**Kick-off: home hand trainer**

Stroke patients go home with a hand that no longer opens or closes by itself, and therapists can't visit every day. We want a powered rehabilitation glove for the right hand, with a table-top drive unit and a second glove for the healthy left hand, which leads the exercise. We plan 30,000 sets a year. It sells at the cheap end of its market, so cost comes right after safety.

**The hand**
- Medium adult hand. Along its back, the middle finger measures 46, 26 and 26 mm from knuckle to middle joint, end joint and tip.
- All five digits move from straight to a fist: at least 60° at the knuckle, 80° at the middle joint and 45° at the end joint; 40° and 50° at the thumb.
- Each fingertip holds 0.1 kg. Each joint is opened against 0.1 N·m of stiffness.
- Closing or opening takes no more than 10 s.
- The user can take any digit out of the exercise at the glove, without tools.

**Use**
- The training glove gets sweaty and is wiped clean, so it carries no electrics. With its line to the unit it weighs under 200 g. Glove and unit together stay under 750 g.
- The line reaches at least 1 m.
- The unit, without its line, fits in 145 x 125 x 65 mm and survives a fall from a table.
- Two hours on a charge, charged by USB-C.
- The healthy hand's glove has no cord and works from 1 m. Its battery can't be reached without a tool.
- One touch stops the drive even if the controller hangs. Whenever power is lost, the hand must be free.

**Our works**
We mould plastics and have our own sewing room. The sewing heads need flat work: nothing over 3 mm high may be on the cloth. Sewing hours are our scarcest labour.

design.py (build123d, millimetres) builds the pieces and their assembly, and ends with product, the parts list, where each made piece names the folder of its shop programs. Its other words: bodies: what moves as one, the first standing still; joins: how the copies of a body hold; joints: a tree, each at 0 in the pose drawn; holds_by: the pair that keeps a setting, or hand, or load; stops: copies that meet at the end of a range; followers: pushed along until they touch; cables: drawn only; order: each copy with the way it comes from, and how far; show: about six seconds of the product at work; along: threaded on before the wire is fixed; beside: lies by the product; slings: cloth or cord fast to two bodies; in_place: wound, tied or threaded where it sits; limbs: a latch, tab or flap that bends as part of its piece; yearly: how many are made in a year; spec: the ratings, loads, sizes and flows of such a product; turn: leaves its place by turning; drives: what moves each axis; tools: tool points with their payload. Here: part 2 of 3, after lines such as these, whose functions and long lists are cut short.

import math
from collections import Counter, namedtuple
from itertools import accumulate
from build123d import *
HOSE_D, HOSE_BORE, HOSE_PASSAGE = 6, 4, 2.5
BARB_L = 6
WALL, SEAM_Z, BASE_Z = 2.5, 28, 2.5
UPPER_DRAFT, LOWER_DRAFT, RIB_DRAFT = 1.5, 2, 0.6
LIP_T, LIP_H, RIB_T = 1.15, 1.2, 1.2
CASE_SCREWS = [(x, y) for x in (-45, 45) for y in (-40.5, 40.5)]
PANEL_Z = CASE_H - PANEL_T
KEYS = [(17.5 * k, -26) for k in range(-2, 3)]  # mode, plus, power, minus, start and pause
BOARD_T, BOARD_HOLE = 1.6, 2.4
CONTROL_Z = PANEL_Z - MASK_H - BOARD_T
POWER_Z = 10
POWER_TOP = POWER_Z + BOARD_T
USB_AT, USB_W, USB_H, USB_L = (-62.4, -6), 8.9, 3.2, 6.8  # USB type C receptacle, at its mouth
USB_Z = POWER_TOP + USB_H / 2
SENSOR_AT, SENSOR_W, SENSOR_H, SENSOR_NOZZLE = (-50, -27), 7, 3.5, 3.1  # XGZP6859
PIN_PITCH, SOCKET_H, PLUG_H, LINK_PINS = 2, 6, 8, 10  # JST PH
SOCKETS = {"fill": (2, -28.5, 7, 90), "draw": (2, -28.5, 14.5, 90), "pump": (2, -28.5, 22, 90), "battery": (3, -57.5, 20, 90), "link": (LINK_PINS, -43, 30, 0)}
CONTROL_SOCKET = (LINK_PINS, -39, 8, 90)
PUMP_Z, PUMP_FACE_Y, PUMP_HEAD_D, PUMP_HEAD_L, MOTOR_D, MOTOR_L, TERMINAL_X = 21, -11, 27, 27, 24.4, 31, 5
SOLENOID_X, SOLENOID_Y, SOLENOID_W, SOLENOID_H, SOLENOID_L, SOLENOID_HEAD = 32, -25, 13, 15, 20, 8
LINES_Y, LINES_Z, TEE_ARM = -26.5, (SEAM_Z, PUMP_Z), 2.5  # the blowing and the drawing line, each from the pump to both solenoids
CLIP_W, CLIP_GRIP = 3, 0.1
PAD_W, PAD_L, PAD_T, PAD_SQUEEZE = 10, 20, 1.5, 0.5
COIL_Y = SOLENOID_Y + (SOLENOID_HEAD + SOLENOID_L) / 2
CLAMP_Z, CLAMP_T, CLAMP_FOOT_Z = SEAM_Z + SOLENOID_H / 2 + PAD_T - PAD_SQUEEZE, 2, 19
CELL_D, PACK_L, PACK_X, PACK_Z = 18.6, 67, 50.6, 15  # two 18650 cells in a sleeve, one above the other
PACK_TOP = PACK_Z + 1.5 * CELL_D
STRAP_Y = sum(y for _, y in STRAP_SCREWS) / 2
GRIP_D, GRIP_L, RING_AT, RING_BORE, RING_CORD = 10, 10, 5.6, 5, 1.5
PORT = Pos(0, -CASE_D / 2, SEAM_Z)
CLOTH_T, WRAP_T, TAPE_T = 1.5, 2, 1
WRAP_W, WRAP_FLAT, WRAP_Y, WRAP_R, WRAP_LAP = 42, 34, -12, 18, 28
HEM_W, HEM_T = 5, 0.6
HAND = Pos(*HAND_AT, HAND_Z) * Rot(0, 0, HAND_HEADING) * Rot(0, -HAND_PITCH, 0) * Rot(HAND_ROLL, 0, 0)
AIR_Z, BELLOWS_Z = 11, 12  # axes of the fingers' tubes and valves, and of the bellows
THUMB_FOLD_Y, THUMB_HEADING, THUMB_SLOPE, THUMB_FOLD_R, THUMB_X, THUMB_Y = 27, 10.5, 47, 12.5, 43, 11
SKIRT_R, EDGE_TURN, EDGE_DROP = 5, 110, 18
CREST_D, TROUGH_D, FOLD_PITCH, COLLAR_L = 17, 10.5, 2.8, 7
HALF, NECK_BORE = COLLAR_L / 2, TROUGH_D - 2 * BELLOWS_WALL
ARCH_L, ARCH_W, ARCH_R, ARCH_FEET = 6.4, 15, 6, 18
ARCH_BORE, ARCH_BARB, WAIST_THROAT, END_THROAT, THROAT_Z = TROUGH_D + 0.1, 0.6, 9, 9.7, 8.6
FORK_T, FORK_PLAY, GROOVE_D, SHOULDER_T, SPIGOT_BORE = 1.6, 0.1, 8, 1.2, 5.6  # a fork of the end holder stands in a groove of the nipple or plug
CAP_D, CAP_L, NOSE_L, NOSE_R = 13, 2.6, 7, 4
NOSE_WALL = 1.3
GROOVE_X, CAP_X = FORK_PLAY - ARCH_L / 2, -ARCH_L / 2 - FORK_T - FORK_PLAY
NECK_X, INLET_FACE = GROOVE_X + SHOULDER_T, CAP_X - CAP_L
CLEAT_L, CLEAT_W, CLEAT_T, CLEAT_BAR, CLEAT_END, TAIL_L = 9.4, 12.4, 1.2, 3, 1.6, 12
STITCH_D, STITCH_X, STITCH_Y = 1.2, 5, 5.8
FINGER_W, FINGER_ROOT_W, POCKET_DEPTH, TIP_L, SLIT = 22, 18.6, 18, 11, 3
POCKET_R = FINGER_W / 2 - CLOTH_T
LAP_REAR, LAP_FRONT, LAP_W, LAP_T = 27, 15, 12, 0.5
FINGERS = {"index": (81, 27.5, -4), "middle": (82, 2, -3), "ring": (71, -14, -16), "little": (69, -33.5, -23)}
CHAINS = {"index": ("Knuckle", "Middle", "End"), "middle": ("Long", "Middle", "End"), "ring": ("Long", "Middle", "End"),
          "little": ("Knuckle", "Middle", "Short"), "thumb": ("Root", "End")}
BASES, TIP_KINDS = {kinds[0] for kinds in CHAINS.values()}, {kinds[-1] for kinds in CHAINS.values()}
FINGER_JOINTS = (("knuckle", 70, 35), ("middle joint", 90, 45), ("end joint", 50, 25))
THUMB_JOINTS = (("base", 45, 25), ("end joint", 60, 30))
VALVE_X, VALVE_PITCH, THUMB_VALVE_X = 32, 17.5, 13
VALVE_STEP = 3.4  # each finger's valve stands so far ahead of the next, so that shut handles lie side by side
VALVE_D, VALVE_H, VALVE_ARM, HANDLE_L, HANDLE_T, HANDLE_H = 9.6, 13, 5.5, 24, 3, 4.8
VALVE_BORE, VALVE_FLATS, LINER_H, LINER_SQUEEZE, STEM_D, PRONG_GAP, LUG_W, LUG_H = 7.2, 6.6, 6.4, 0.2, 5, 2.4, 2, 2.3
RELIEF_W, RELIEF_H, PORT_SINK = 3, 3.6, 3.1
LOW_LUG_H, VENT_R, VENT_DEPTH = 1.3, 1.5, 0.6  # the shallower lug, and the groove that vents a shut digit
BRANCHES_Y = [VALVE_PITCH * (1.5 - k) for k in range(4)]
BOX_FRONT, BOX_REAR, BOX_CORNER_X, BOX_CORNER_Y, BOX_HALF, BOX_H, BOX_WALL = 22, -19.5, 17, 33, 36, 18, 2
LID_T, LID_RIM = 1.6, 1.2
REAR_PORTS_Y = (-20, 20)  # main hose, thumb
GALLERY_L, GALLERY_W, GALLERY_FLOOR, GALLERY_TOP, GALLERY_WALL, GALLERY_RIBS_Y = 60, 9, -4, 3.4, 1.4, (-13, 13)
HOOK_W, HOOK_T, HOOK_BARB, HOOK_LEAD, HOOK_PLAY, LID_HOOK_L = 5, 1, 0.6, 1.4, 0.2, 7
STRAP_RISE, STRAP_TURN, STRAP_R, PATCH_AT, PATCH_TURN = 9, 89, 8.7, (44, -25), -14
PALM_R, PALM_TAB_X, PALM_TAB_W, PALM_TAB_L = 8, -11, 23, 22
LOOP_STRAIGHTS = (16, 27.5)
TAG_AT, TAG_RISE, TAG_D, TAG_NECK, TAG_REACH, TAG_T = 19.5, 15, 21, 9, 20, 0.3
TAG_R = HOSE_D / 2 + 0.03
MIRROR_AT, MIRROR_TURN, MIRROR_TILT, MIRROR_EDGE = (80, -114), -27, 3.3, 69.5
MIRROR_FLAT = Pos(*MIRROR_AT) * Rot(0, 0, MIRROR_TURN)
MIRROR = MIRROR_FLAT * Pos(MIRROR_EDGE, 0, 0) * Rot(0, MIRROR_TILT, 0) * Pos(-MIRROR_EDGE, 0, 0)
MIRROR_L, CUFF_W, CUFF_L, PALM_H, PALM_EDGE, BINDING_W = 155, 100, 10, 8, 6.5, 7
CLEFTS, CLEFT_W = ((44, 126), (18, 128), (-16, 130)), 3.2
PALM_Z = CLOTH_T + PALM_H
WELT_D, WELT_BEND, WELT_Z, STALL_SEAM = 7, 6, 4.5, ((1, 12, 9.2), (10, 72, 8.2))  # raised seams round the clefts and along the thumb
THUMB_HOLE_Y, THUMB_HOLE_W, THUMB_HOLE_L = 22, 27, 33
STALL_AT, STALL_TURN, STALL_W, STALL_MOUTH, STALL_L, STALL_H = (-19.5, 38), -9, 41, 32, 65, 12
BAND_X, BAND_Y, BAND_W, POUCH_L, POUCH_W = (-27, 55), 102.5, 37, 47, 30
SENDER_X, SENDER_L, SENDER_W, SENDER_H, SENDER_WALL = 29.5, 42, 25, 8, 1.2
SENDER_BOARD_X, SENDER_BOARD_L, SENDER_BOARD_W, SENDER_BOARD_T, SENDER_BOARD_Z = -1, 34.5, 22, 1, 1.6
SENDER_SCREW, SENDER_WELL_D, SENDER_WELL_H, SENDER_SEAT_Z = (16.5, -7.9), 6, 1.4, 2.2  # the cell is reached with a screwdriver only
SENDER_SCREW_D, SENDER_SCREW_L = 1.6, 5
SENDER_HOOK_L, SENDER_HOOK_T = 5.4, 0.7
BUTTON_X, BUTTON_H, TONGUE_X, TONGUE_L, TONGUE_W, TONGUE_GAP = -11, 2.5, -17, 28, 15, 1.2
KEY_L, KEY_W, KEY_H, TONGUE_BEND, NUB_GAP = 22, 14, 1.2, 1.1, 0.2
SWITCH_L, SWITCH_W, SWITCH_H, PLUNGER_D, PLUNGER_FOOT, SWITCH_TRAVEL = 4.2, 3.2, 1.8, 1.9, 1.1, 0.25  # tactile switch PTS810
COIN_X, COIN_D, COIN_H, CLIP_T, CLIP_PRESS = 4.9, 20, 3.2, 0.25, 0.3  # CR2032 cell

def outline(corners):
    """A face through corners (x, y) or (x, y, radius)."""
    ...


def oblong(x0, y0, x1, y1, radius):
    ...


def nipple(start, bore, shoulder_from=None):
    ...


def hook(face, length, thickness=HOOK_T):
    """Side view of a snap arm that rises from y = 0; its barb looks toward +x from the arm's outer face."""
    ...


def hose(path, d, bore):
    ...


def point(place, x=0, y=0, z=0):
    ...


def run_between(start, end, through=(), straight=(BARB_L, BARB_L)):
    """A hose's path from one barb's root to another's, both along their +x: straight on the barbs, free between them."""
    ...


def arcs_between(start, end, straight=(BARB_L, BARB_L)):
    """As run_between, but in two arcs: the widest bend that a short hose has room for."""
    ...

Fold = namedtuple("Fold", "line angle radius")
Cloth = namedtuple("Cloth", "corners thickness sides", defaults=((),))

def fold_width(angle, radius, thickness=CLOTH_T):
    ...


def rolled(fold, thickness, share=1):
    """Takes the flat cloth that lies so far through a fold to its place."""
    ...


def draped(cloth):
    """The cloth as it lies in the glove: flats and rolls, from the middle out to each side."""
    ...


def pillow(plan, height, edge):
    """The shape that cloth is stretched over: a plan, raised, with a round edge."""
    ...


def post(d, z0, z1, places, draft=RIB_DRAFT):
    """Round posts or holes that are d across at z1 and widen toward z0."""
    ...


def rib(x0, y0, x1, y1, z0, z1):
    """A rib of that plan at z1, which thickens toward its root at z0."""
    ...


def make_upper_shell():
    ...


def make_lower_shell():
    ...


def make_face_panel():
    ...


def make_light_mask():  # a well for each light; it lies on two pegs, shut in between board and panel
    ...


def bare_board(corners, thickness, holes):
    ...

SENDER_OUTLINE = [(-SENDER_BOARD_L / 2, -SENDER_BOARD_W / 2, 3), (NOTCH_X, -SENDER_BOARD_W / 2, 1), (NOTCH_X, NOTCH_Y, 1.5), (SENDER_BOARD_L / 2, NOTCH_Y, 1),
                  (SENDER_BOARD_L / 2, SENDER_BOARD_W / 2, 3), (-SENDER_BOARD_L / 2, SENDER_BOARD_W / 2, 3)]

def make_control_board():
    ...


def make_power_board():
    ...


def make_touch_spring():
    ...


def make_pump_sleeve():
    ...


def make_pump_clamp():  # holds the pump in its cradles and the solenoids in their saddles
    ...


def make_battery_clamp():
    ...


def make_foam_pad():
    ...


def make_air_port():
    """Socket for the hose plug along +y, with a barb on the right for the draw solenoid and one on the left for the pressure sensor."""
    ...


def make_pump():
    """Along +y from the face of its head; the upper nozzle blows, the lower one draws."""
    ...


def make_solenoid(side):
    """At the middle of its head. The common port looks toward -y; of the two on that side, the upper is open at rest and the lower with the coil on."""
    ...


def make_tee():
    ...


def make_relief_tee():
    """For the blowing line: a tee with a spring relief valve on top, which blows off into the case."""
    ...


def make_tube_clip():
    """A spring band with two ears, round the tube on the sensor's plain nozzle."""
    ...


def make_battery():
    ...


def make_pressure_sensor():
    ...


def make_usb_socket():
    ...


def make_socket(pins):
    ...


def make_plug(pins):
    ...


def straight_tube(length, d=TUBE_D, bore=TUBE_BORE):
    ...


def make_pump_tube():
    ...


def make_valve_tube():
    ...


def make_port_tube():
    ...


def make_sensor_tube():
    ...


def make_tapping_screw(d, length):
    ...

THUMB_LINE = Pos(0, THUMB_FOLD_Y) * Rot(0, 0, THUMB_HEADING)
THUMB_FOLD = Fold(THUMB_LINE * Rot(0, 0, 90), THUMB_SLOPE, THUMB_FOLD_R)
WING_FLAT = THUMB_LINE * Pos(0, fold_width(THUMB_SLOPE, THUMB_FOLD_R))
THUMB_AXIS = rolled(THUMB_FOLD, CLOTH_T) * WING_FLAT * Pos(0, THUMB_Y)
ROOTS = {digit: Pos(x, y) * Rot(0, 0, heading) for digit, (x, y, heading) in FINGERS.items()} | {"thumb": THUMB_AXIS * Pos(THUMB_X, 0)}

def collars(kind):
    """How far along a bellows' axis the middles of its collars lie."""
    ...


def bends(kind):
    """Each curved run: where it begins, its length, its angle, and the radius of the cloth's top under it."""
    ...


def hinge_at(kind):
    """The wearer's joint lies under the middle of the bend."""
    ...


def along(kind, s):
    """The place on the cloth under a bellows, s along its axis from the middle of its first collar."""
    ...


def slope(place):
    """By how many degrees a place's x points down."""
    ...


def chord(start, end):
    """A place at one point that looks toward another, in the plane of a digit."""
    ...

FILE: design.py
def spigot(root=CAP_X):
    """Toward +x: a groove for the holder's fork, a shoulder, and a spigot on which a bellows' neck is heat-sealed."""
    r, end = NECK_BORE / 2, HALF - 0.2
    with BuildPart() as part:
        with BuildSketch():
            Polygon((root, SPIGOT_BORE / 2), (end, SPIGOT_BORE / 2 + 0.15), (end, r - 0.4), (end - 0.8, r), (NECK_X, r), (NECK_X, TROUGH_D / 2),
                    (GROOVE_X, TROUGH_D / 2), (GROOVE_X, GROOVE_D / 2), (root, GROOVE_D / 2), align=None)
        revolve(axis=Axis.X)
    return part.part


def make_inlet_nipple():
    with BuildPart() as part:
        revolve(outline([(INLET_FACE, 0), (CAP_X - CAP_L / 2, 0), (CAP_X, SPIGOT_BORE / 2), (CAP_X, CAP_D / 2, 0.5), (INLET_FACE, CAP_D / 2, 1.8)]), Axis.X)
        add(spigot())
        with Locations(Pos(INLET_FACE, 0, 0) * Rot(0, 0, 180)):
            add(nipple(0, HOSE_BORE))
            Cylinder(HOSE_PASSAGE / 2, 2 * BARB_L, rotation=(0, 90, 0), mode=Mode.SUBTRACT)
    return part.part


NOSE_FOOT = 2 * CLEAT_T + FORK_PLAY - BELLOWS_Z


def nose_form(inset, widest):
    """The tip plug's head, or the hollow in it; it narrows from one height both ways."""
    def plan(z):
        less = inset + abs(z - widest) * math.tan(math.radians(1))
        front, half, corner = CAP_X - NOSE_L + less, ARCH_W / 2 - less, NOSE_R + 0.5 - less
        return Pos(0, 0, z) * outline([(front, -half, corner), (CAP_X - less, -half), (CAP_X - less, half), (front, half, corner)])

    with BuildPart() as part:
        loft([plan(z) for z in sorted({NOSE_FOOT, widest, ARCH_W / 2 - inset})], ruled=True)
        fillet(part.edges().group_by(Axis.Z)[-1].sort_by(Axis.X)[:-1], NOSE_R - inset)
    return part.part


def make_tip_plug():
    """It shuts the last bellows. Its head, hollow from below, is the digit's blunt nose."""
    with BuildPart() as part:
        add(nose_form(0, 0))
        add(nose_form(NOSE_WALL, NOSE_FOOT), mode=Mode.SUBTRACT)
        add(spigot(CAP_X - NOSE_WALL / 4))
    return part.part


def arch_outline(foot):
    top = BELLOWS_Z + ARCH_W / 2
    return outline([(-ARCH_W / 2, foot), (ARCH_W / 2, foot), (ARCH_W / 2, top, ARCH_R), (-ARCH_W / 2, top, ARCH_R)])


def arch_front(throat, x):
    """A holder seen along the digit. The collar snaps through its throat into its bore, and its legs snap under the ends of a cleat's bar."""
    leg, barb_top = ARCH_BORE / 2, CLEAT_T - 0.1
    half = [(leg, 0), (leg - ARCH_BARB, barb_top - 0.2), (leg - ARCH_BARB, barb_top), (leg, barb_top), (leg, THROAT_Z - 2), (throat / 2, THROAT_Z), (throat / 2, BELLOWS_Z)]
    with BuildSketch(Plane.YZ.offset(x)) as front:
        add(arch_outline(0))
        Rectangle(ARCH_FEET, CLEAT_T, align=(Align.CENTER, Align.MIN))
        Polygon(*half, *[(-y, z) for y, z in half[::-1]], align=None, mode=Mode.SUBTRACT)
        with Locations((0, BELLOWS_Z)):
            Circle(leg, mode=Mode.SUBTRACT)
    return front.sketch


def make_waist_holder():
    """One grips every collar, so that pressure can bow no run of folds aside or off the cloth."""
    with BuildPart() as part:
        extrude(arch_front(WAIST_THROAT, 0), ARCH_L / 2, both=True, taper=RIB_DRAFT)
    return part.part


def make_end_holder():
    """At the inlet and at the tip. Its fork takes the bellows' thrust and pull, and stands on the tail of its cleat."""
    with BuildPart() as part:
        extrude(arch_front(END_THROAT, -ARCH_L / 2), ARCH_L, dir=(1, 0, 0), taper=RIB_DRAFT)
        with BuildSketch(Plane.YZ.offset(-ARCH_L / 2)):
            add(arch_outline(2 * CLEAT_T))
            SlotCenterToCenter(2 * BELLOWS_Z, GROOVE_D + 2 * FORK_PLAY, rotation=90, mode=Mode.SUBTRACT)
        extrude(amount=-FORK_T)
    return part.part


def make_waist_cleat():
    """Flat, so that a button sewer tacks it to the flat cloth, 4 mm inside the seams of the pockets. Its notches locate the holder."""
    with BuildPart() as part:
        with BuildSketch():
            RectangleRounded(CLEAT_L, CLEAT_W, 0.5)
            with GridLocations(0, CLEAT_W, 1, 2):
                Rectangle(ARCH_L + 0.2, CLEAT_W - ARCH_BORE + 2 * ARCH_BARB + 0.2, mode=Mode.SUBTRACT)
            with GridLocations(STITCH_X, STITCH_Y, 2, 2):
                Circle(STITCH_D / 2, mode=Mode.SUBTRACT)
        extrude(amount=CLEAT_T)
        with BuildSketch(Plane.XY.offset(CLEAT_T)):
            Rectangle(CLEAT_BAR, ARCH_BORE - 0.1)
            with GridLocations(0, ARCH_BORE - 0.1 - CLEAT_END, 1, 2):
                Rectangle(ARCH_L + 0.2, CLEAT_END)
        extrude(amount=CLEAT_T)
    return part.part


def make_end_cleat():
    """Its tail bears on the hand or the nail, and keeps the thrust from tipping the holder over."""
    root = -ARCH_L / 2 - 0.1
    with BuildPart() as part:
        add(make_waist_cleat())
        extrude(outline([(-TAIL_L, -CLEAT_W / 2, NOSE_R), (root, -CLEAT_W / 2), (root, CLEAT_W / 2), (-TAIL_L, CLEAT_W / 2, NOSE_R)]), 2 * CLEAT_T, dir=(0, 0, 1))
    return part.part


# The back of a digit is neoprene that stretches along it, some 50 N to double its length: over the bent joints of a fist it grows by 33 mm, or 28%.
# here each joint has a length of its own, zigzagged edge to edge to the next under a cleat
def finger_back(kind):
    folds, shorter = [], 0
    for start, length, angle, r in bends(kind):
        folds.append(Fold(Pos(start - shorter, 0), angle, r - CLOTH_T))
        shorter += length - fold_width(angle, r - CLOTH_T)
    start, end = collars(kind)[kind == "Root"], collars(kind)[-1] - shorter  # the thumb's first run lies on the hand wrap
    root = FINGER_ROOT_W if kind in BASES else FINGER_W
    return Cloth([(start, -root / 2), (end, -FINGER_W / 2), (end, FINGER_W / 2), (start, root / 2)], CLOTH_T, [folds])


# Woven tape under each inlet cleat spreads the thrust over the hand's back. On the thumb it runs forward, under the next cleat and onto the digit's back
LAP_TAPE = Cloth(oblong(-LAP_REAR, -LAP_W / 2, LAP_FRONT, LAP_W / 2, 1), LAP_T)
# Each pocket: the bellows that it lies under, and where along them it begins and ends. The knuckle pocket begins beyond the finger's web. A slit under the
# middle joint parts it from the stall, which is closed from there to the tip
POCKETS = {"Knuckle": ("Middle", -HALF, hinge_at("Middle") - SLIT / 2), "Thumb": ("End", -HALF, collars("End")[-1]),
           **{kind: (f"Middle {kind}", hinge_at("Middle") + SLIT / 2, collars(f"Middle {kind}")[-1]) for kind in ("End", "Short")}}
POCKET_ROLL = fold_width(180, POCKET_R)


def pocket_frame(name):
    """From one end of the pocket's rim to the other, and the two ends' places as seen from there."""
    kind, *reach = POCKETS[name]
    ends = [along(kind, s) * Pos(0, 0, -CLOTH_T) for s in reach]
    frame = chord(*[place.position for place in ends])
    return frame, [frame.inverse() * place for place in ends]


def pocket_sides(name):
    """How far the flat sides reach below the ends of the rim."""
    return POCKET_DEPTH * math.cos(math.radians(slope(pocket_frame(name)[1][1]))) - FINGER_W / 2


def pocket_place(name):
    return pocket_frame(name)[0] * Pos(0, FINGER_W / 2, -pocket_sides(name) - POCKET_ROLL / 2) * Rot(-90, 0, 0)


def finger_pocket(name):
    """A trough under the digit. Its rims follow the back and are sewn to it, and its ends stand square to the back."""
    (kind, first, last), (frame, ends), rim_y = POCKETS[name], pocket_frame(name), POCKET_ROLL / 2 + pocket_sides(name)
    corners = [(point(frame.inverse() * along(kind, start), (r - CLOTH_T) * math.tan(math.radians(angle / 2)), 0, -CLOTH_T), r - CLOTH_T)
               for start, _, angle, r in bends(kind) if first < start < last]
    rim = [(0, rim_y), *[(at.X, rim_y + at.Z, r) for at, r in corners], (ends[1].position.X, rim_y)]
    tilts = [math.radians(slope(place)) for place in ends]
    rear, front = [(place.position.X - rim_y * math.tan(tilt), 0, (POCKET_ROLL - FINGER_W + CLOTH_T) / 2 / math.tan(abs(tilt) / 2)) for place, tilt in zip(ends, tilts)]
    return Cloth([rear, *[(x, -y, *r) for x, y, *r in rim], front, *rim[::-1]], CLOTH_T, [[Fold(Rot(0, 0, 90) * Pos(-POCKET_ROLL / 2, 0), 180, POCKET_R)]])


def make_lap_tape():
    return draped(LAP_TAPE)


def make_root_back():
    return draped(finger_back("Root"))


def make_long_back():
    return draped(finger_back("Long"))


def make_knuckle_back():
    return draped(finger_back("Knuckle"))


def make_middle_back():
    return draped(finger_back("Middle"))


def make_end_back():
    return draped(finger_back("End"))


def make_short_back():
    return draped(finger_back("Short"))


def make_knuckle_pocket():
    return draped(finger_pocket("Knuckle"))


def make_end_pocket():
    return draped(finger_pocket("End"))


def make_short_pocket():
    return draped(finger_pocket("Short"))


def make_thumb_pocket():
    return draped(finger_pocket("Thumb"))


def fingertip_form(inset):
    """The closed end of a pocket, along +z from its seam; y = 0 is the finger's back."""
    half, depth, r = FINGER_W / 2 - inset, POCKET_DEPTH + CLOTH_T - inset, POCKET_R + CLOTH_T - 0.2 - inset
    with BuildPart() as part:
        extrude(outline([(-half, -depth, r), (half, -depth, r), (half, -inset, 6 - inset), (-half, -inset, 6 - inset)]), TIP_L - inset, dir=(0, 0, 1))
        fillet(part.edges().group_by(Axis.Z)[-1], 5 - inset)
    return part.part


def make_fingertip():
    with BuildPart() as part:
        add(fingertip_form(0))
        add(fingertip_form(CLOTH_T), mode=Mode.SUBTRACT)
    return part.part


# ================================================================ training glove: hand

def flat(place, x, y, *radius):
    """A corner of a blank, given from a place in it."""
    at = point(place, x, y)
    return (at.X, at.Y, *radius)


WRAP_INNER, WRAP_OUTER = fold_width(180, WRAP_R, WRAP_T), fold_width(180, WRAP_R + (WRAP_T + TAPE_T) / 2, WRAP_T)
WRAP_END = WRAP_Y + WRAP_FLAT + WRAP_OUTER + WRAP_LAP
WRIST_WRAP = Cloth([(0, WRAP_Y - WRAP_INNER - WRAP_FLAT, 4), (WRAP_W, WRAP_Y - WRAP_INNER - WRAP_FLAT, 4), (WRAP_W, WRAP_END, 16), (0, WRAP_END, 16)], WRAP_T,
                   [[Fold(Pos(0, WRAP_Y) * Rot(0, 0, -90), 180, WRAP_R)],
                    [Fold(Pos(0, WRAP_Y + WRAP_FLAT) * Rot(0, 0, 90), 180, WRAP_R + (WRAP_T + TAPE_T) / 2)]])  # its lap is under the wrist

HEM_INNER, HEM_OUTER = [Fold(fold.line, fold.angle, fold.radius + WRAP_T) for fold, in WRIST_WRAP.sides]
WRIST_BINDING = Cloth(oblong(0, WRAP_Y - fold_width(180, HEM_INNER.radius, HEM_T) - 2, HEM_W, WRAP_Y + WRAP_FLAT + fold_width(180, HEM_OUTER.radius, HEM_T) + WRAP_LAP / 2, 0.5),
                      HEM_T, [[HEM_INNER], [HEM_OUTER]])

ROOT_HALF, THUMB_SEAM_X = FINGER_ROOT_W / 2, THUMB_X + collars("Root")[1]
EDGE_LINE = ROOTS["little"] * Pos(0, -ROOT_HALF - 0.5)
THUMB_SKIRT, EDGE_SKIRT = 2 * THUMB_Y + fold_width(90, SKIRT_R) + 12, fold_width(EDGE_TURN, SKIRT_R) + EDGE_DROP
# where the black loop cloth meets the orange, from the little finger's edge to the thumb
SEAM = [flat(EDGE_LINE, 0, -EDGE_SKIRT), flat(EDGE_LINE, -8, -2), flat(EDGE_LINE, -8, 3), (60, -9), (46, -4), (46, 22), (70, 24), flat(THUMB_LINE, THUMB_SEAM_X + 8, -2),
        flat(WING_FLAT, THUMB_SEAM_X + 8, THUMB_Y - ROOT_HALF - 0.5)]
EDGE_FOLD = Fold(EDGE_LINE * Rot(0, 0, -90), EDGE_TURN, SKIRT_R)
HAND_WRAP = Cloth([*SEAM, flat(WING_FLAT, THUMB_SEAM_X, THUMB_Y - ROOT_HALF - 0.5), flat(WING_FLAT, THUMB_SEAM_X, THUMB_SKIRT, 6),
                   flat(WING_FLAT, 27, THUMB_SKIRT, 6), flat(THUMB_LINE, 19, -2), (18.5, -14), flat(EDGE_LINE, -24, 1.5), flat(EDGE_LINE, -22, -EDGE_SKIRT, 4)], CLOTH_T,
                  [[THUMB_FOLD, Fold(WING_FLAT * Pos(0, 2 * THUMB_Y) * Rot(0, 0, 90), 90, SKIRT_R)], [EDGE_FOLD]])
BACK_PANEL = Cloth([*SEAM[::-1], flat(EDGE_LINE, 9, -EDGE_SKIRT, 5), flat(EDGE_LINE, 0, 0.4), flat(ROOTS["little"], 0, ROOT_HALF), flat(ROOTS["ring"], 0, -ROOT_HALF),
                    flat(ROOTS["ring"], 0, ROOT_HALF + 0.3), flat(ROOTS["middle"], 0, -ROOT_HALF), flat(ROOTS["middle"], 0, ROOT_HALF + 0.3),
                    flat(ROOTS["middle"], 36, FINGER_W / 2 - 0.4, 1.2), flat(ROOTS["index"], 36, 0.1 - FINGER_W / 2, 1.2),  # web between index and middle finger
                    flat(ROOTS["index"], 0, -ROOT_HALF - 0.3), flat(ROOTS["index"], 0, ROOT_HALF + 0.3), flat(ROOTS["index"], 46, FINGER_W / 2 + 0.5, 5),
                    flat(WING_FLAT, 112, 0.3)], CLOTH_T, [[THUMB_FOLD], [EDGE_FOLD]])  # and the thumb's web

# The straps' frame: x along the thumb, y away from the hand, z = 0 where they lie on the thumb's bellows
STRAP = THUMB_AXIS * Pos(0, 0, BELLOWS_Z) * Rot(THUMB_SLOPE + STRAP_RISE, 0, 0) * Pos(0, 0, STRAP_R + CLOTH_T)
OUTWARD = Rot(0, 0, 90)
THUMB_STRAP = Cloth([(58, 8), (58.5, -9, 10), (31, -14, 11), (29, -39, 11), (56, -41, 25), (82, -21, 22), (85, 8)], CLOTH_T, [[Fold(OUTWARD, 30, STRAP_R + CLOTH_T)]])
PALM_SIDE, SOLE_TURN = fold_width(STRAP_TURN, STRAP_R) + 20, 180 + STRAP_RISE - STRAP_TURN
THUMB_TURNS = [Fold(OUTWARD, STRAP_TURN, STRAP_R), Fold(Pos(0, PALM_SIDE) * OUTWARD, SOLE_TURN, PALM_R)]
SOLE = STRAP * rolled(THUMB_TURNS[0], CLOTH_T) * rolled(THUMB_TURNS[1], CLOTH_T)  # takes the flat strap to where it crosses the palm


def edge_turn():
    """The palm strap's last fold, which lays its end on the loop cloth at the hand's edge, a hook tape's thickness off it."""
    sole, turn = SOLE.position.Z, math.radians(EDGE_TURN)
    below = sole + PALM_R + CLOTH_T + SKIRT_R + CLOTH_T
    y = (below * math.cos(turn) + PALM_R - SKIRT_R - CLOTH_T - TAPE_T) / math.sin(turn)
    return Fold(SOLE.inverse() * EDGE_LINE * Pos(PALM_TAB_X, y, sole) * Rot(0, 0, -90) * Rot(180, 0, 0), 180 - EDGE_TURN, PALM_R)


# The strap is sewn to the wrap at the thumb, crosses the palm and is hooked to the hand's edge: it holds the glove down behind the knuckles
PALM_TURN = edge_turn()
PALM_TAB = PALM_TURN.line * Pos(fold_width(PALM_TURN.angle, PALM_R) + PALM_TAB_L, 0)
PALM_START = PALM_SIDE + fold_width(SOLE_TURN, PALM_R) + 22
PALM_STRAP = Cloth([(59, -4), (85, -4), (96, PALM_SIDE - 6, 14), (78, PALM_START, 30), flat(PALM_TURN.line, -12, -PALM_TAB_W / 2, 20), flat(PALM_TAB, 0, -PALM_TAB_W / 2, 6),
                    flat(PALM_TAB, 0, PALM_TAB_W / 2, 6), flat(PALM_TURN.line, -12, PALM_TAB_W / 2, 20), (50, PALM_START, 30), (42, PALM_SIDE - 2, 3), (58, PALM_SIDE - 15, 6)],
                   CLOTH_T, [[*THUMB_TURNS, PALM_TURN]])
STRAP_PATCH = Cloth(oblong(-10, -7.5, 10, 7.5, 3), TAPE_T)
HOOK_TAPE_L, HOOK_TAPE_W = 20, 15  # one under each strap's end and two in the wrist's lap
HOOK_TAPE = Cloth(oblong(-HOOK_TAPE_L / 2, -HOOK_TAPE_W / 2, HOOK_TAPE_L / 2, HOOK_TAPE_W / 2, 2), TAPE_T)
BOX_PAD = Cloth(oblong(HEM_W + 0.2, WRAP_Y + 1, 18, WRAP_Y + WRAP_FLAT - 1, 2), CLOTH_T)  # sewn flat to the wrist wrap; the manifold box is glued to it
TAG_LOOP = fold_width(300, TAG_R, TAG_T)
TAG = Cloth([(-TAG_NECK / 2, -TAG_LOOP - 1), (TAG_NECK / 2, -TAG_LOOP - 1), (TAG_NECK / 2, TAG_REACH - math.sqrt(TAG_D ** 2 - TAG_NECK ** 2) / 2),
             *[(TAG_D / 2 / math.cos(math.radians(25)) * math.cos(math.radians(a)), TAG_REACH + TAG_D / 2 / math.cos(math.radians(25)) * math.sin(math.radians(a)), TAG_D / 2 - 0.5)
               for a in range(-35, 216, 50)], (-TAG_NECK / 2, TAG_REACH - math.sqrt(TAG_D ** 2 - TAG_NECK ** 2) / 2)], TAG_T, [[Fold(Rot(0, 0, -90), 300, TAG_R)]])


def make_wrist_wrap():
    return draped(WRIST_WRAP)


def make_wrist_binding():
    return draped(WRIST_BINDING)


def make_hand_wrap():
    return draped(HAND_WRAP)


def make_back_panel():
    return draped(BACK_PANEL)


def make_thumb_strap():
    return draped(THUMB_STRAP)


def make_palm_strap():
    return draped(PALM_STRAP)


def make_strap_patch():
    return draped(STRAP_PATCH)


def make_hook_tape():
    return draped(HOOK_TAPE)


def make_box_pad():
    return draped(BOX_PAD)


def make_tag():
    return draped(TAG)


def liner_plan(outset, z):
    """The liner's seat; two flats keep it from turning with the plug."""
    with BuildSketch(Plane.XY.offset(z)) as plan:
        Circle(VALVE_BORE / 2 + outset)
        Rectangle(VALVE_D, VALVE_FLATS + 2 * outset, mode=Mode.INTERSECT)
    return plan.sketch


def make_valve_body():
    with BuildPart() as part:
        with BuildSketch():
            Circle(VALVE_D / 2)
        extrude(amount=VALVE_H / 2, both=True, taper=1)
        with Locations(Rot(0, 0, 0), Rot(0, 0, 180)):
            add(nipple(VALVE_ARM, HOSE_BORE, 0))
        Cylinder(HOSE_PASSAGE / 2, 2 * (VALVE_ARM + BARB_L), rotation=(0, 90, 0), mode=Mode.SUBTRACT)
        # the liner's seat, the hole for the plug's prongs, and two sunk quarters of the rim for its lugs
        extrude(liner_plan(0, -LINER_H / 2), VALVE_H, mode=Mode.SUBTRACT)
        Cylinder(STEM_D / 2 + 0.15, VALVE_H, mode=Mode.SUBTRACT)
        for turn, depth in ((-90, LUG_H), (90, LOW_LUG_H)):  # of two depths, so that the plug goes in one way only
            with Locations(Rot(0, 0, turn) * Pos(-LUG_W / 2, -LUG_W / 2, VALVE_H / 2 - depth)):
                Box(VALVE_D, VALVE_D, depth, align=Align.MIN, mode=Mode.SUBTRACT)
    return part.part


def liner_window():
    with BuildSketch(Plane.XZ) as window:
        RectangleRounded(RELIEF_W, RELIEF_H, 0.5)
    return window.sketch


def make_valve_liner():
    """The greased plug squeezes it by a fifth: it seals, and its friction keeps the setting. The rubber swells into two windows, and fills 80% of its room."""
    with BuildPart() as part:
        extrude(liner_plan(0.03, -LINER_H / 2), LINER_H)
        Cylinder(STEM_D / 2 - LINER_SQUEEZE, LINER_H, mode=Mode.SUBTRACT)
        Cylinder(HOSE_PASSAGE / 2, VALVE_D, rotation=(0, 90, 0), mode=Mode.SUBTRACT)
        extrude(liner_window(), VALVE_D / 2, both=True, mode=Mode.SUBTRACT)
    return part.part


PLUG_TOP, PRONG_TOP = VALVE_H / 2 + 0.1, -LINER_H / 2 - 0.1


def make_valve_plug():
    """Open with the handle along the tube, and shut clockwise. Two lugs end its quarter turn, and two prongs snap out below the body."""
    r, collar, top = STEM_D / 2, VALVE_FLATS / 2 - 0.15, PLUG_TOP
    with BuildPart() as barbs:
        with BuildSketch(Plane.XZ):
            Polygon((0, -top), (r + 0.45, -top), (r + 0.45, -top - 0.4), (r - 0.3, -top - 1.7), (0, -top - 1.7), align=None)
        revolve(axis=Axis.Z)
        Box(3, VALVE_D, 2 * VALVE_H, mode=Mode.INTERSECT)
    with BuildPart() as part:
        with BuildSketch(Plane.XY.offset(top)):
            Circle(VALVE_D / 2)
            SlotOverall(HANDLE_L, HANDLE_T)
            fillet(vertices().filter_by(lambda v: abs(math.hypot(v.X, v.Y) - VALVE_D / 2) < 0.01 and abs(v.Y) > 1), 2)
        extrude(amount=HANDLE_H, taper=2)
        with BuildSketch(Plane.XZ):
            Polygon((0, top), (collar, top), (collar, top - LUG_H), (r, top - LUG_H), (r, -top), (0, -top), align=None)
        revolve(axis=Axis.Z)
        add(barbs.part)
        with Locations((0, 0, top)):
            Box(VALVE_D - 0.3, LUG_W, LOW_LUG_H - 0.1, align=(Align.CENTER, Align.CENTER, Align.MAX))
            Box((VALVE_D - 0.3) / 2, LUG_W, LUG_H - 0.1, align=(Align.MIN, Align.CENTER, Align.MAX))
        # shut, this groove faces the digit's tube and leads its air over the liner and out past the lugs
        with Locations((0, r + VENT_R - VENT_DEPTH, top - LUG_H)):
            Cylinder(VENT_R, top - LUG_H + HOSE_PASSAGE / 2, align=(Align.CENTER, Align.CENTER, Align.MAX), mode=Mode.SUBTRACT)
        with Locations((0, 0, PRONG_TOP)):
            Box(VALVE_D, PRONG_GAP, VALVE_H, align=(Align.CENTER, Align.CENTER, Align.MAX), mode=Mode.SUBTRACT)
        add(post(2.4, top + HANDLE_H, HOSE_PASSAGE / 2 + 1.2, [(0, 0)], 8), mode=Mode.SUBTRACT)
        Cylinder(HOSE_PASSAGE / 2, VALVE_D, rotation=(0, 90, 0), mode=Mode.SUBTRACT)
        with Locations(*[Rot(0, turn, 0) * Pos(0, 0, r) for turn in (-90, 90)]):  # the passage's edges are broken, so that they don't shave the liner
            Cone(HOSE_PASSAGE / 2, PORT_SINK / 2, PORT_SINK - HOSE_PASSAGE, align=(Align.CENTER, Align.CENTER, Align.MAX), mode=Mode.SUBTRACT)
    return part.part


def box_plan(inset, z):
    front, rear, y = BOX_CORNER_X - 0.75 * inset, 0.85 * inset - BOX_CORNER_X - 1, BOX_CORNER_Y - 0.8 * inset
    with BuildSketch(Plane.XY.offset(z)) as plan:
        with BuildLine():
            ThreePointArc((front, -y), (BOX_FRONT - inset, 0), (front, y))
            ThreePointArc((front, y), (0, BOX_HALF - inset), (rear, y))
            ThreePointArc((rear, y), (BOX_REAR + inset, 0), (rear, -y))
            ThreePointArc((rear, -y), (0, inset - BOX_HALF), (front, -y))
        make_face()
        fillet(plan.vertices(), 5 - inset)
    return plan.sketch


def box_form(inset, floor):
    """The box, or the room in it, with a degree of draft."""
    with BuildPart() as part:
        loft([box_plan(inset, BOX_H), box_plan(inset + (BOX_H - floor) * math.tan(math.radians(1)), floor)], ruled=True)
    return part.part


LID_Z = BOX_H - LID_T
BOX_WINDOW_Z = LID_Z - LID_HOOK_L + HOOK_LEAD + HOOK_PLAY


def box_openings(side):
    """Holes for the tubes and a window for the lid's hook, in the front wall (1) or the rear one (-1)."""
    with BuildPart() as part:
        with BuildSketch(Plane.YZ.offset(side * 12)):
            with Locations(*[(y, AIR_Z) for y in (BRANCHES_Y if side > 0 else REAR_PORTS_Y)]):
                Circle(HOSE_D / 2 + 0.15)
            with Locations((0, BOX_WINDOW_Z)):
                Rectangle(HOOK_W + 0.6, 2, align=(Align.CENTER, Align.MAX))
        extrude(amount=side * 14)
    return part.part


def make_manifold_box():
    seat = AIR_Z + GALLERY_FLOOR
    with BuildPart() as part:
        add(box_form(0, 0))
        fillet(part.edges().group_by(Axis.Z)[0], 1.5)
        add(box_form(BOX_WALL, BOX_WALL), mode=Mode.SUBTRACT)
        extrude(box_plan(LID_RIM, BOX_H), -LID_T, mode=Mode.SUBTRACT)
        for y in GALLERY_RIBS_Y:
            add(rib(-GALLERY_W / 2 - 4, y - RIB_T / 2, GALLERY_W / 2 + 4, y + RIB_T / 2, BOX_WALL, seat + 2))
        with Locations((0, 0, seat + 1.5)):
            Box(GALLERY_W + 0.1, GALLERY_L, 3, mode=Mode.SUBTRACT)
        for side in (-1, 1):  # the distributor's end stops keep its barbs in line with the holes
            add(rib(-RIB_T / 2, side * (GALLERY_L / 2 + 0.1), RIB_T / 2, side * (BOX_HALF - BOX_WALL + 0.4), BOX_WALL, AIR_Z + 1))
            add(box_openings(side), mode=Mode.SUBTRACT)
    return part.part


def make_manifold_lid():
    with BuildPart() as part:
        extrude(box_plan(LID_RIM + 0.1, 0), LID_T)
        chamfer(part.edges().group_by(Axis.Z)[-1], 0.5)
        for turn, wall in ((0, BOX_FRONT), (180, -BOX_REAR)):
            extrude(hook(wall - BOX_WALL - 0.25, LID_HOOK_L).moved(Rot(0, 0, turn) * Rot(-90, 0, 0)), HOOK_W / 2, both=True)
        with Locations(*[(0, y, 0) for y in GALLERY_RIBS_Y]):  # these bear on the distributor
            Box(GALLERY_W, RIB_T, LID_Z - AIR_Z - GALLERY_TOP - GALLERY_WALL, align=(Align.CENTER, Align.CENTER, Align.MAX))
    return part.part


GALLERY_ARM = GALLERY_W / 2 + 1
GALLERY_PORTS = [Pos(0, y) for y in BRANCHES_Y] + [Pos(0, y) * Rot(0, 0, 180) for y in REAR_PORTS_Y]


def make_distributor():  # one gallery joins the hose and the five branches
    with BuildPart() as part:
        for height in (GALLERY_TOP, GALLERY_FLOOR):
            with BuildSketch(Plane.XY if height > 0 else -Plane.XY):
                RectangleRounded(GALLERY_W, GALLERY_L, 2.4)
            extrude(amount=abs(height), taper=1)
        with Locations(*GALLERY_PORTS):
            add(nipple(GALLERY_ARM, HOSE_BORE, GALLERY_W / 2 - 1))
        with BuildSketch(Plane.XY.offset(GALLERY_TOP)):
            RectangleRounded(GALLERY_W - 2 * GALLERY_WALL, GALLERY_L - 2 * GALLERY_WALL, 1)
        extrude(amount=GALLERY_FLOOR + GALLERY_WALL - GALLERY_TOP, taper=1, mode=Mode.SUBTRACT)
        with Locations(*[port * Rot(0, 90, 0) for port in GALLERY_PORTS]):
            Cylinder(HOSE_PASSAGE / 2, GALLERY_ARM + BARB_L, align=(Align.CENTER, Align.CENTER, Align.MIN), mode=Mode.SUBTRACT)
    return part.part


def make_distributor_cap():
    with BuildPart() as part:
        with BuildSketch():
            RectangleRounded(GALLERY_W, GALLERY_L, 2.4)
        extrude(amount=GALLERY_WALL)
        with BuildSketch():
            RectangleRounded(GALLERY_W - 2 * GALLERY_WALL - 0.1, GALLERY_L - 2 * GALLERY_WALL - 0.1, 1)
        extrude(amount=-0.7)
    return part.part


# ---------------------------------------------------------------- hoses of the glove, in its frame

VALVES = {digit: Pos(VALVE_X + (3 - k) * VALVE_STEP, BRANCHES_Y[k], AIR_Z) for k, digit in enumerate(FINGERS)} | {"thumb": THUMB_AXIS * Pos(THUMB_VALVE_X, 0, BELLOWS_Z)}
FEED_PLACES = {digit: Pos(GALLERY_ARM, y, AIR_Z) for digit, y in zip(FINGERS, BRANCHES_Y)}
MAIN_PORT, THUMB_PORT = [Pos(-GALLERY_ARM, y, AIR_Z) * Rot(0, 0, 180) for y in REAR_PORTS_Y]
PLUG = PORT * Rot(0, 0, -90)


def make_feed_tube(digit):
    return straight_tube(VALVES[digit].position.X - VALVE_ARM - GALLERY_ARM, HOSE_D, HOSE_BORE)


# No bend of these hoses is under the 15 mm radius that their maker allows
def make_branch_tube(digit):
    path = run_between if digit == "thumb" else arcs_between
    return hose(path(VALVES[digit] * Pos(VALVE_ARM, 0), ROOTS[digit] * Pos(INLET_FACE, 0, BELLOWS_Z)), HOSE_D, HOSE_BORE)


def thumb_loop_path():
    return arcs_between(THUMB_PORT, VALVES["thumb"] * Pos(-VALVE_ARM, 0), LOOP_STRAIGHTS)


def make_thumb_loop():
    return hose(thumb_loop_path(), HOSE_D, HOSE_BORE)


def tag_place():
    """On top of the thumb's hose, just behind the box."""
    path = thumb_loop_path()
    share = TAG_AT / path.length
    return Plane(path @ share, x_dir=-(path % share), y_dir=(0, 1, 0)).location * Rot(TAG_RISE, 0, 0) * Pos(0, 0, TAG_R + TAG_T)


def make_main_hose():
    loops = [(190, 135, 37), (215, 122, 30), (227, 101, 24), (220, 81, 18), (196, 66, 14), (157, 54, 11), (118, 47, 9.6), (84, 48, 6), (41, 61, 3.4),
             (3, 79, 3.2), (-28, 97, 3.2), (-52, 140, 3.2), (-56, 200, 3.2), (-29, 259, 3.3), (6, 288, 5), (51, 300, 8), (98, 285, 14), (141, 254, 22),
             (166, 222, 32), (177, 178, 45), (178, 138, 49), (168, 113, 33), (143, 86, 11), (122, 58, 3.6)]
    hidden = [point(MIRROR_FLAT, *at) for at in ((-39, 145, 3.1), (-38, 110, 3.1), (-37, 70, 3.1), (-38, 35, 3.1), (-46, 10, 3.5))]
    return hose(run_between(HAND * MAIN_PORT, PLUG * Pos(GRIP_L, 0) * Rot(0, 0, 180), [*loops, *hidden, (23, -94, 8), (5.5, -88, 21)], (18, BARB_L)), HOSE_D, HOSE_BORE)


# ================================================================ mirror glove

def mirror_corners(beyond=0):
    top, r = MIRROR_L + beyond, CLEFT_W / 2 - 0.1
    clefts = [c for x, y in CLEFTS for c in ((x + CLEFT_W / 2, top), (x + CLEFT_W / 2, y, r), (x - CLEFT_W / 2, y, r), (x - CLEFT_W / 2, top))]
    return [(-CUFF_W / 2, -beyond), (CUFF_W / 2, -beyond), (CUFF_W / 2, CUFF_L, 12), (63, 48, 120), (MIRROR_EDGE, 92, 120), (MIRROR_EDGE, top), *clefts,
            (-47, top), (-47, 66, 80), (-41, 38, 40), (-CUFF_W / 2, CUFF_L, 12)]


MIRROR_BACK = Cloth(mirror_corners(), CLOTH_T)
BINDING_FLAT = CUFF_W / 2 - PALM_EDGE
BINDING_END = BINDING_FLAT + fold_width(90, PALM_EDGE, TAPE_T) + PALM_H - PALM_EDGE + 1
CUFF_BINDING = Cloth(oblong(-BINDING_END, 0, BINDING_END, BINDING_W, 0.5), TAPE_T, [[Fold(Rot(0, 0, turn) * Pos(BINDING_FLAT, 0), 90, PALM_EDGE)] for turn in (0, 180)])


def make_mirror_back():
    return draped(MIRROR_BACK)


def make_cuff_binding():
    return draped(CUFF_BINDING)


STALL_FLAT = Pos(*STALL_AT) * Rot(0, 0, STALL_TURN)


def cleft_welt(inset):
    with BuildPart() as part:
        with BuildLine(Plane.XY.offset(WELT_Z)):
            Line((WELT_BEND, 36), (WELT_BEND, 0))
            ThreePointArc((WELT_BEND, 0), (0, -WELT_BEND), (-WELT_BEND, 0))
            Line((-WELT_BEND, 0), (-WELT_BEND, 36))
        with BuildSketch(Plane.XZ.offset(-36)):
            with Locations((WELT_BEND, WELT_Z)):
                Circle(WELT_D / 2 - inset)
        sweep()
    return part.part

def palm_form(inset):
    """Palm and four finger stalls, running on past cuff and finger ends, with a collar round the thumb's hole."""
    with BuildSketch() as plan:
        add(outline(mirror_corners(15)))
        if inset:
            offset(amount=-inset)
    with BuildPart() as part:
        add(pillow(plan.sketch, PALM_H - inset, PALM_EDGE - inset))
        with Locations(*[(x, y + CLEFT_W / 2) for x, y in CLEFTS]):
            add(cleft_welt(inset))
        with BuildSketch():
            with Locations(STALL_FLAT * Pos(0, THUMB_HOLE_Y)):
                SlotOverall(THUMB_HOLE_L - 2 * inset, THUMB_HOLE_W - 2 * inset, rotation=90)
        extrude(amount=PALM_H + CLOTH_T + inset)
    return part.part


def make_mirror_palm():
    with BuildPart() as part:
        add(palm_form(0))
        add(palm_form(CLOTH_T), mode=Mode.SUBTRACT)
        split(bisect_by=Plane.XZ, keep=Keep.BOTTOM)
        split(bisect_by=Plane.XZ.offset(-MIRROR_L), keep=Keep.TOP)
    return part.part


def stall_form(inset):
    """The outer side of the thumb's stall: closed at its root, running on past its mouth."""
    root, mouth = STALL_W / 2 - inset, STALL_MOUTH / 2 - inset - 1.5
    with BuildSketch() as plan:
        with Locations((0, STALL_W / 2)):
            Circle(root)
        with Locations((0, STALL_L + 10)):
            Circle(mouth)
        make_hull()
    start, end = map(Vector, STALL_SEAM)
    with BuildPart() as part:
        add(pillow(plan.sketch, STALL_H - inset, STALL_H - 2 - inset))
        with BuildSketch(Plane(start, z_dir=end - start)):
            Circle(WELT_D / 2 - inset)
        extrude(amount=(end - start).length)
        with Locations(Plane(start, z_dir=end - start).location):
            Sphere(WELT_D / 2 - inset, arc_size2=0, align=(Align.CENTER, Align.CENTER, Align.MAX))
    return part.part


def make_thumb_stall():
    with BuildPart() as part:
        add(stall_form(0))
        add(stall_form(CLOTH_T), mode=Mode.SUBTRACT)
        split(bisect_by=Plane.XZ.offset(-STALL_L), keep=Keep.TOP)
    return part.part


# The stall's inner side. Stall and gusset make a tube that is sewn to the palm round the thumb's hole only, so the thumb stands free
GUSSET = Cloth([(-STALL_MOUTH / 2, STALL_L), (-STALL_W / 2 - 2, 0, STALL_W / 2 - 0.2), (STALL_W / 2 + 2, 0, STALL_W / 2 - 0.2), (STALL_MOUTH / 2, STALL_L)], CLOTH_T)
GUSSET_HOLE = [(0, THUMB_HOLE_Y + side * (THUMB_HOLE_L - THUMB_HOLE_W) / 2) for side in (-1, 1)], THUMB_HOLE_W - 2 * CLOTH_T


def make_thumb_gusset():
    with BuildPart() as part:
        add(draped(GUSSET))
        with BuildSketch():
            SlotCenterPoint((0, THUMB_HOLE_Y), GUSSET_HOLE[0][1], GUSSET_HOLE[1])
        extrude(amount=-CLOTH_T, mode=Mode.SUBTRACT)
    return part.part


def pouch_form(outset):
    """The swelling that holds the sender. The band is sewn at its ends only, and is stretched off the sender to change its cell."""
    with BuildPart() as part:
        with BuildSketch():
            with Locations((SENDER_X, 0)):
                RectangleRounded(POUCH_L + 2 * outset, POUCH_W + 2 * outset, 8 + outset)
        extrude(amount=SENDER_H + KEY_H + 0.1 + outset, taper=12)
        fillet(part.edges().group_by(Axis.Z)[-1], 3 + outset)
    return part.part


def make_palm_band():
    with BuildPart() as part:
        with BuildSketch():
            with Locations((sum(BAND_X) / 2, 0)):
                Rectangle(BAND_X[1] - BAND_X[0], BAND_W)
        extrude(amount=CLOTH_T)
        add(pouch_form(CLOTH_T))
        add(pouch_form(0), mode=Mode.SUBTRACT)
    return part.part


def sender_plan(inset, z):
    with BuildSketch(Plane.XY.offset(z)) as plan:
        RectangleRounded(SENDER_L - 2 * inset, SENDER_W - 2 * inset, 5 - inset)
    return plan.sketch


SENDER_TOP = SENDER_BOARD_Z + SENDER_BOARD_T
SENDER_RIBS_X = [SENDER_BOARD_X + side * 12.5 for side in (-1, 1)]


def make_sender_base():
    """A hook at one end and a screw at the other, so that the lid goes on one way only."""
    with BuildPart() as part:
        extrude(sender_plan(0, 0), SENDER_WALL)
        extrude(hook(SENDER_L / 2 - SENDER_WALL - 0.25, SENDER_HOOK_L, SENDER_HOOK_T).moved(Pos(0, 0, SENDER_WALL) * Rot(0, 0, 180) * Rot(90, 0, 0)), HOOK_W / 2, both=True)
        with Locations(*[(x, 0) for x in SENDER_RIBS_X]):  # these carry the board and centre the lid
            Box(RIB_T, SENDER_W - 2 * SENDER_WALL - 0.2, SENDER_BOARD_Z, align=(Align.CENTER, Align.CENTER, Align.MIN))
        add(post(SENDER_WELL_D, SENDER_WALL, SENDER_SEAT_Z, [SENDER_SCREW]))
        add(post(SENDER_WELL_D - 1.6, 0, SENDER_WELL_H, [SENDER_SCREW]), mode=Mode.SUBTRACT)
        with Locations((*SENDER_SCREW, SENDER_SEAT_Z)):
            Hole(SENDER_SCREW_D / 2 + 0.1)
    return part.part


def sender_window():
    with BuildPart() as part:
        with Locations((-SENDER_L / 2, 0, SENDER_WALL + SENDER_HOOK_L - HOOK_LEAD - HOOK_PLAY)):
            Box(2 * SENDER_WALL + 1, HOOK_W + 0.6, HOOK_LEAD + HOOK_PLAY, align=(Align.CENTER, Align.CENTER, Align.MIN))
    return part.part


def key_form(inset):
    """The raised key on the lid's tongue, or the hollow under it."""
    with BuildPart() as part:
        with BuildSketch(Plane.XY.offset(SENDER_H - inset)):
            with Locations((TONGUE_X + (TONGUE_W - KEY_W + KEY_L) / 2, 0)):
                RectangleRounded(KEY_L - 2 * inset, KEY_W - 2 * inset, 3 - inset)
        extrude(amount=KEY_H, taper=20)
    return part.part


def make_sender_lid():
    """Most of its top is a tongue with a raised key, which any finger of a closing hand presses onto the switch."""
    under = SENDER_H - SENDER_WALL
    with BuildPart() as part:
        extrude(sender_plan(0, SENDER_WALL), SENDER_H - SENDER_WALL, taper=1)
        fillet(part.edges().group_by(Axis.Z)[-1], 1.6)
        extrude(sender_plan(SENDER_WALL, SENDER_WALL), under - SENDER_WALL, taper=1, mode=Mode.SUBTRACT)
        for x in SENDER_RIBS_X:  # these hold the board down
            for side in (-1, 1):
                add(rib(x - 0.5, side * (SENDER_BOARD_W / 2 - 1), x + 0.5, side * (SENDER_W / 2 - 0.9), under, SENDER_TOP))
        with BuildSketch(Plane.XY.offset(under)):
            with Locations((TONGUE_X - TONGUE_GAP, 0)):
                Rectangle(TONGUE_L + TONGUE_GAP, TONGUE_W + 2 * TONGUE_GAP, align=(Align.MIN, Align.CENTER))
            with Locations((TONGUE_X, 0)):
                Rectangle(TONGUE_L, TONGUE_W, align=(Align.MIN, Align.CENTER), mode=Mode.SUBTRACT)
        extrude(amount=SENDER_WALL, mode=Mode.SUBTRACT)
        add(key_form(0))
        add(key_form(SENDER_WALL), mode=Mode.SUBTRACT)
        add(post(2, under + KEY_H, SENDER_TOP + BUTTON_H + NUB_GAP, [(SENDER_BOARD_X + BUTTON_X, 0)], 3))
        add(post(2 * SENDER_SCREW_D + 0.4, under, SENDER_SEAT_Z, [SENDER_SCREW]))
        add(post(0.8 * SENDER_SCREW_D - 0.05, SENDER_SEAT_Z, under + 0.3, [SENDER_SCREW]), mode=Mode.SUBTRACT)
        add(sender_window(), mode=Mode.SUBTRACT)
    return part.part


def make_sender_board():
    return bare_board(SENDER_OUTLINE, SENDER_BOARD_T, [])


def switch_plunger(play, below):
    """The plunger with its rim, or the room for it."""
    with BuildPart() as part:
        with BuildSketch(Plane.XY.offset(PLUNGER_FOOT - below)):
            Circle(PLUNGER_D / 2 + 0.3 + play)
        extrude(amount=0.4 + below)
        with BuildSketch(Plane.XY.offset(PLUNGER_FOOT)):
            Circle(PLUNGER_D / 2 + play)
        extrude(amount=BUTTON_H - PLUNGER_FOOT)
    return part.part


def make_palm_switch():
    with BuildPart() as part:
        Box(SWITCH_L, SWITCH_W, SWITCH_H, align=(Align.CENTER, Align.CENTER, Align.MIN))
        add(switch_plunger(0.03, SWITCH_TRAVEL), mode=Mode.SUBTRACT)
    return part.part


def make_switch_plunger():
    return switch_plunger(0, 0)


def make_coin_cell():
    with BuildPart() as part:
        Cylinder(COIN_D / 2, COIN_H, align=(Align.CENTER, Align.CENTER, Align.MIN))
        chamfer(part.edges().group_by(Axis.Z)[0], 0.6)
    return part.part


def make_cell_clip():
    """A bridge of spring strip with two fingers that press the cell onto the board's pad."""
    inner, top = COIN_D / 2 + 0.2, COIN_H + 0.3
    with BuildPart() as part:
        with BuildSketch(Plane.XZ):
            Polygon((0, top), (inner, top), (inner, 0), (inner + 1.4, 0), (inner + 1.4, CLIP_T), (inner + CLIP_T, CLIP_T), (inner + CLIP_T, top + CLIP_T),
                    (0, top + CLIP_T), align=None)
            mirror(about=Plane.YZ)
        extrude(amount=2.5, both=True)
        with Locations((0, 0, top)):
            Box(2 * inner, 12, CLIP_T, align=(Align.CENTER, Align.CENTER, Align.MIN))
            with GridLocations(8, 0, 2, 1):
                Box(3, 4, top - COIN_H + CLIP_PRESS, align=(Align.CENTER, Align.CENTER, Align.MAX))
    return part.part


# ================================================================ places

Link = namedtuple("Link", "digit kind place end bellows back cloth_before clips pocket body next_body joint")
Pocket = namedtuple("Pocket", "name place")
Clip = namedtuple("Clip", "place cleat holder cloth body")


def lay_out_digits():
    """Every bellows with its place, the names of the copies round it, and the joint that it bends."""
    counts, links = Counter(), []

    def named(piece):
        counts[piece] += 1
        return f"{piece}-{counts[piece]}"

    for digit, kinds in CHAINS.items():
        joints, cloth = (THUMB_JOINTS, "Hand wrap-1") if digit == "thumb" else (FINGER_JOINTS, "Back panel-1")
        place, body = HAND * ROOTS[digit], "frame"
        for kind, joint in zip(kinds, joints):
            back, next_body, stations = named(f"{kind} back"), f"{digit} {joint[0]}", collars(kind)
            clips = [Clip(place, named("End cleat"), named("End holder"), cloth, body)] if kind in BASES else []
            for s in stations[1:]:
                sort, turn = ("End", 180) if kind in TIP_KINDS and s == stations[-1] else ("Waist", 0)
                clips.append(Clip(place * along(kind, s) * Rot(0, 0, turn), named(f"{sort} cleat"), named(f"{sort} holder"), back, next_body if s > hinge_at(kind) + 0.1 else body))
            sort, pocket = {"Middle": "Knuckle", "End": "Thumb" if digit == "thumb" else "End", "Short": "Short"}.get(kind), None
            if sort:
                pocket = Pocket(named(f"{sort} pocket"), (place if POCKETS[sort][0] == kind else links[-1].place) * pocket_place(sort))
            links.append(Link(digit, kind, place, place * along(kind, stations[-1]), named(f"{kind} bellows"), back, cloth, clips, pocket, body, next_body, joint))
            place, body, cloth = links[-1].end, next_body, back
    return links


LINKS = lay_out_digits()
FIRSTS, TIPS = [[link for link in LINKS if link.kind in kinds] for kinds in (BASES, TIP_KINDS)]
CLIPS = [clip for link in LINKS for clip in link.clips]
SENDER = MIRROR * Pos(SENDER_X, BAND_Y, PALM_Z)
SENDER_BOARD = SENDER * Pos(SENDER_BOARD_X, 0, SENDER_BOARD_Z)
SWITCH, COIN = [SENDER_BOARD * Pos(x, 0, SENDER_BOARD_T) for x in (BUTTON_X, COIN_X)]
STALL = MIRROR * STALL_FLAT * Pos(0, 0, PALM_Z + 2 * CLOTH_T)
TAB = HAND * STRAP * Pos(*PATCH_AT) * Rot(0, 0, PATCH_TURN)
LAP = HAND * Pos(WRAP_W / 2, WRAP_Y + WRAP_FLAT - WRAP_LAP / 2, -CLOTH_T - 2 * (WRAP_R + WRAP_T))
PALM_HOOKS = HAND * SOLE * rolled(PALM_TURN, CLOTH_T) * PALM_TAB * Pos(-HOOK_TAPE_W / 2 - 1, 0, -CLOTH_T) * Rot(0, 0, 90)
TEES = [Pos(0, LINES_Y, z) for z in LINES_Z]
SOCKET_PLACES = {name: Pos(x, y, POWER_TOP) * Rot(0, 0, turn) for name, (_, x, y, turn) in SOCKETS.items()}
SOCKET_PLACES["control"] = Pos(*CONTROL_SOCKET[1:3], CONTROL_Z) * Rot(0, 0, CONTROL_SOCKET[3]) * Rot(180, 0, 0)


def copies(piece, places):
    return [place * piece for place in places]


def sections(kind, place=Location()):
    return [link.place * place for link in LINKS if link.kind == kind]


def pockets(sort):
    return [link.pocket.place for link in LINKS if link.pocket and link.pocket.name.startswith(sort)]


def clips(sort):
    return [clip.place for clip in CLIPS if clip.cleat.startswith(sort)]


if __name__ == "__main__":
    motor_sockets = [SOCKET_PLACES[name] for name in ("fill", "draw", "pump")]
    link_sockets = [SOCKET_PLACES[name] for name in ("link", "control")]
    assembly = Compound(children=[
        Location() * make_lower_shell(),  # Lower shell-1
        Location() * make_upper_shell(),  # Upper shell-1
        Pos(0, 0, PANEL_Z) * make_face_panel(),  # Face panel-1
        Pos(0, 0, CONTROL_Z + BOARD_T) * make_light_mask(),  # Light mask-1
        Pos(0, 0, CONTROL_Z) * make_control_board(),  # Control board-1
        *copies(make_touch_spring(), [Pos(x, y, CONTROL_Z + BOARD_T) for x, y in KEYS]),  # Touch spring
        Pos(0, 0, POWER_Z) * make_power_board(),  # Power board-1
        Pos(*USB_AT, USB_Z) * make_usb_socket(),  # USB socket-1
        Pos(*SENSOR_AT, POWER_TOP) * make_pressure_sensor(),  # Pressure sensor-1
        *copies(make_socket(2), motor_sockets),  # Drive socket
        *copies(make_plug(2), motor_sockets),  # Drive plug
        SOCKET_PLACES["battery"] * make_socket(3),  # Battery socket-1
        SOCKET_PLACES["battery"] * make_plug(3),  # Battery plug-1
        *copies(make_socket(LINK_PINS), link_sockets),  # Link socket
        *copies(make_plug(LINK_PINS), link_sockets),  # Link plug
        Pos(0, PUMP_FACE_Y, PUMP_Z) * make_pump(),  # Pump-1
        Pos(0, PUMP_FACE_Y, PUMP_Z) * Rot(-90, 0, 0) * make_pump_sleeve(),  # Pump sleeve-1
        Pos(-SOLENOID_X, SOLENOID_Y, SEAM_Z) * make_solenoid(1),  # Fill solenoid-1
        Pos(SOLENOID_X, SOLENOID_Y, SEAM_Z) * make_solenoid(-1),  # Draw solenoid-1
        Pos(0, 0, CLAMP_Z) * make_pump_clamp(),  # Pump clamp-1
        Pos(PACK_X, 0, PACK_Z) * make_battery(),  # Battery-1
        Pos(0, STRAP_Y, 0) * make_battery_clamp(),  # Battery clamp-1
        *copies(make_foam_pad(), [Pos(PACK_X, STRAP_Y, PACK_TOP + PAD_T - PAD_SQUEEZE), *[Pos(side * SOLENOID_X, COIL_Y, CLAMP_Z) for side in (-1, 1)]]),  # Foam pad
        PORT * make_air_port(),  # Air port-1
        TEES[0] * make_relief_tee(),  # Relief tee-1
        TEES[1] * make_tee(),  # Tee-1
        *copies(make_pump_tube(), [tee * Rot(0, 0, 90) * Pos(TEE_ARM, 0) for tee in TEES]),  # Pump tube
        *copies(make_valve_tube(), [tee * Rot(0, 0, turn) * Pos(TEE_ARM, 0) for turn in (180, 0) for tee in TEES]),  # Valve tube
        Location() * make_port_tube(),  # Port tube-1
        Location() * make_sensor_tube(),  # Sensor tube-1
        Pos(*SENSOR_AT, POWER_TOP + SENSOR_H + (BARB_L - CLIP_W) / 2) * Rot(0, 0, 90) * make_tube_clip(),  # Tube clip-1
        *copies(make_tapping_screw(2.9, 13), [Pos(x, y, SEAM_Z - WALL) * Rot(180, 0, 0) for x, y in CASE_SCREWS]),  # Case screw
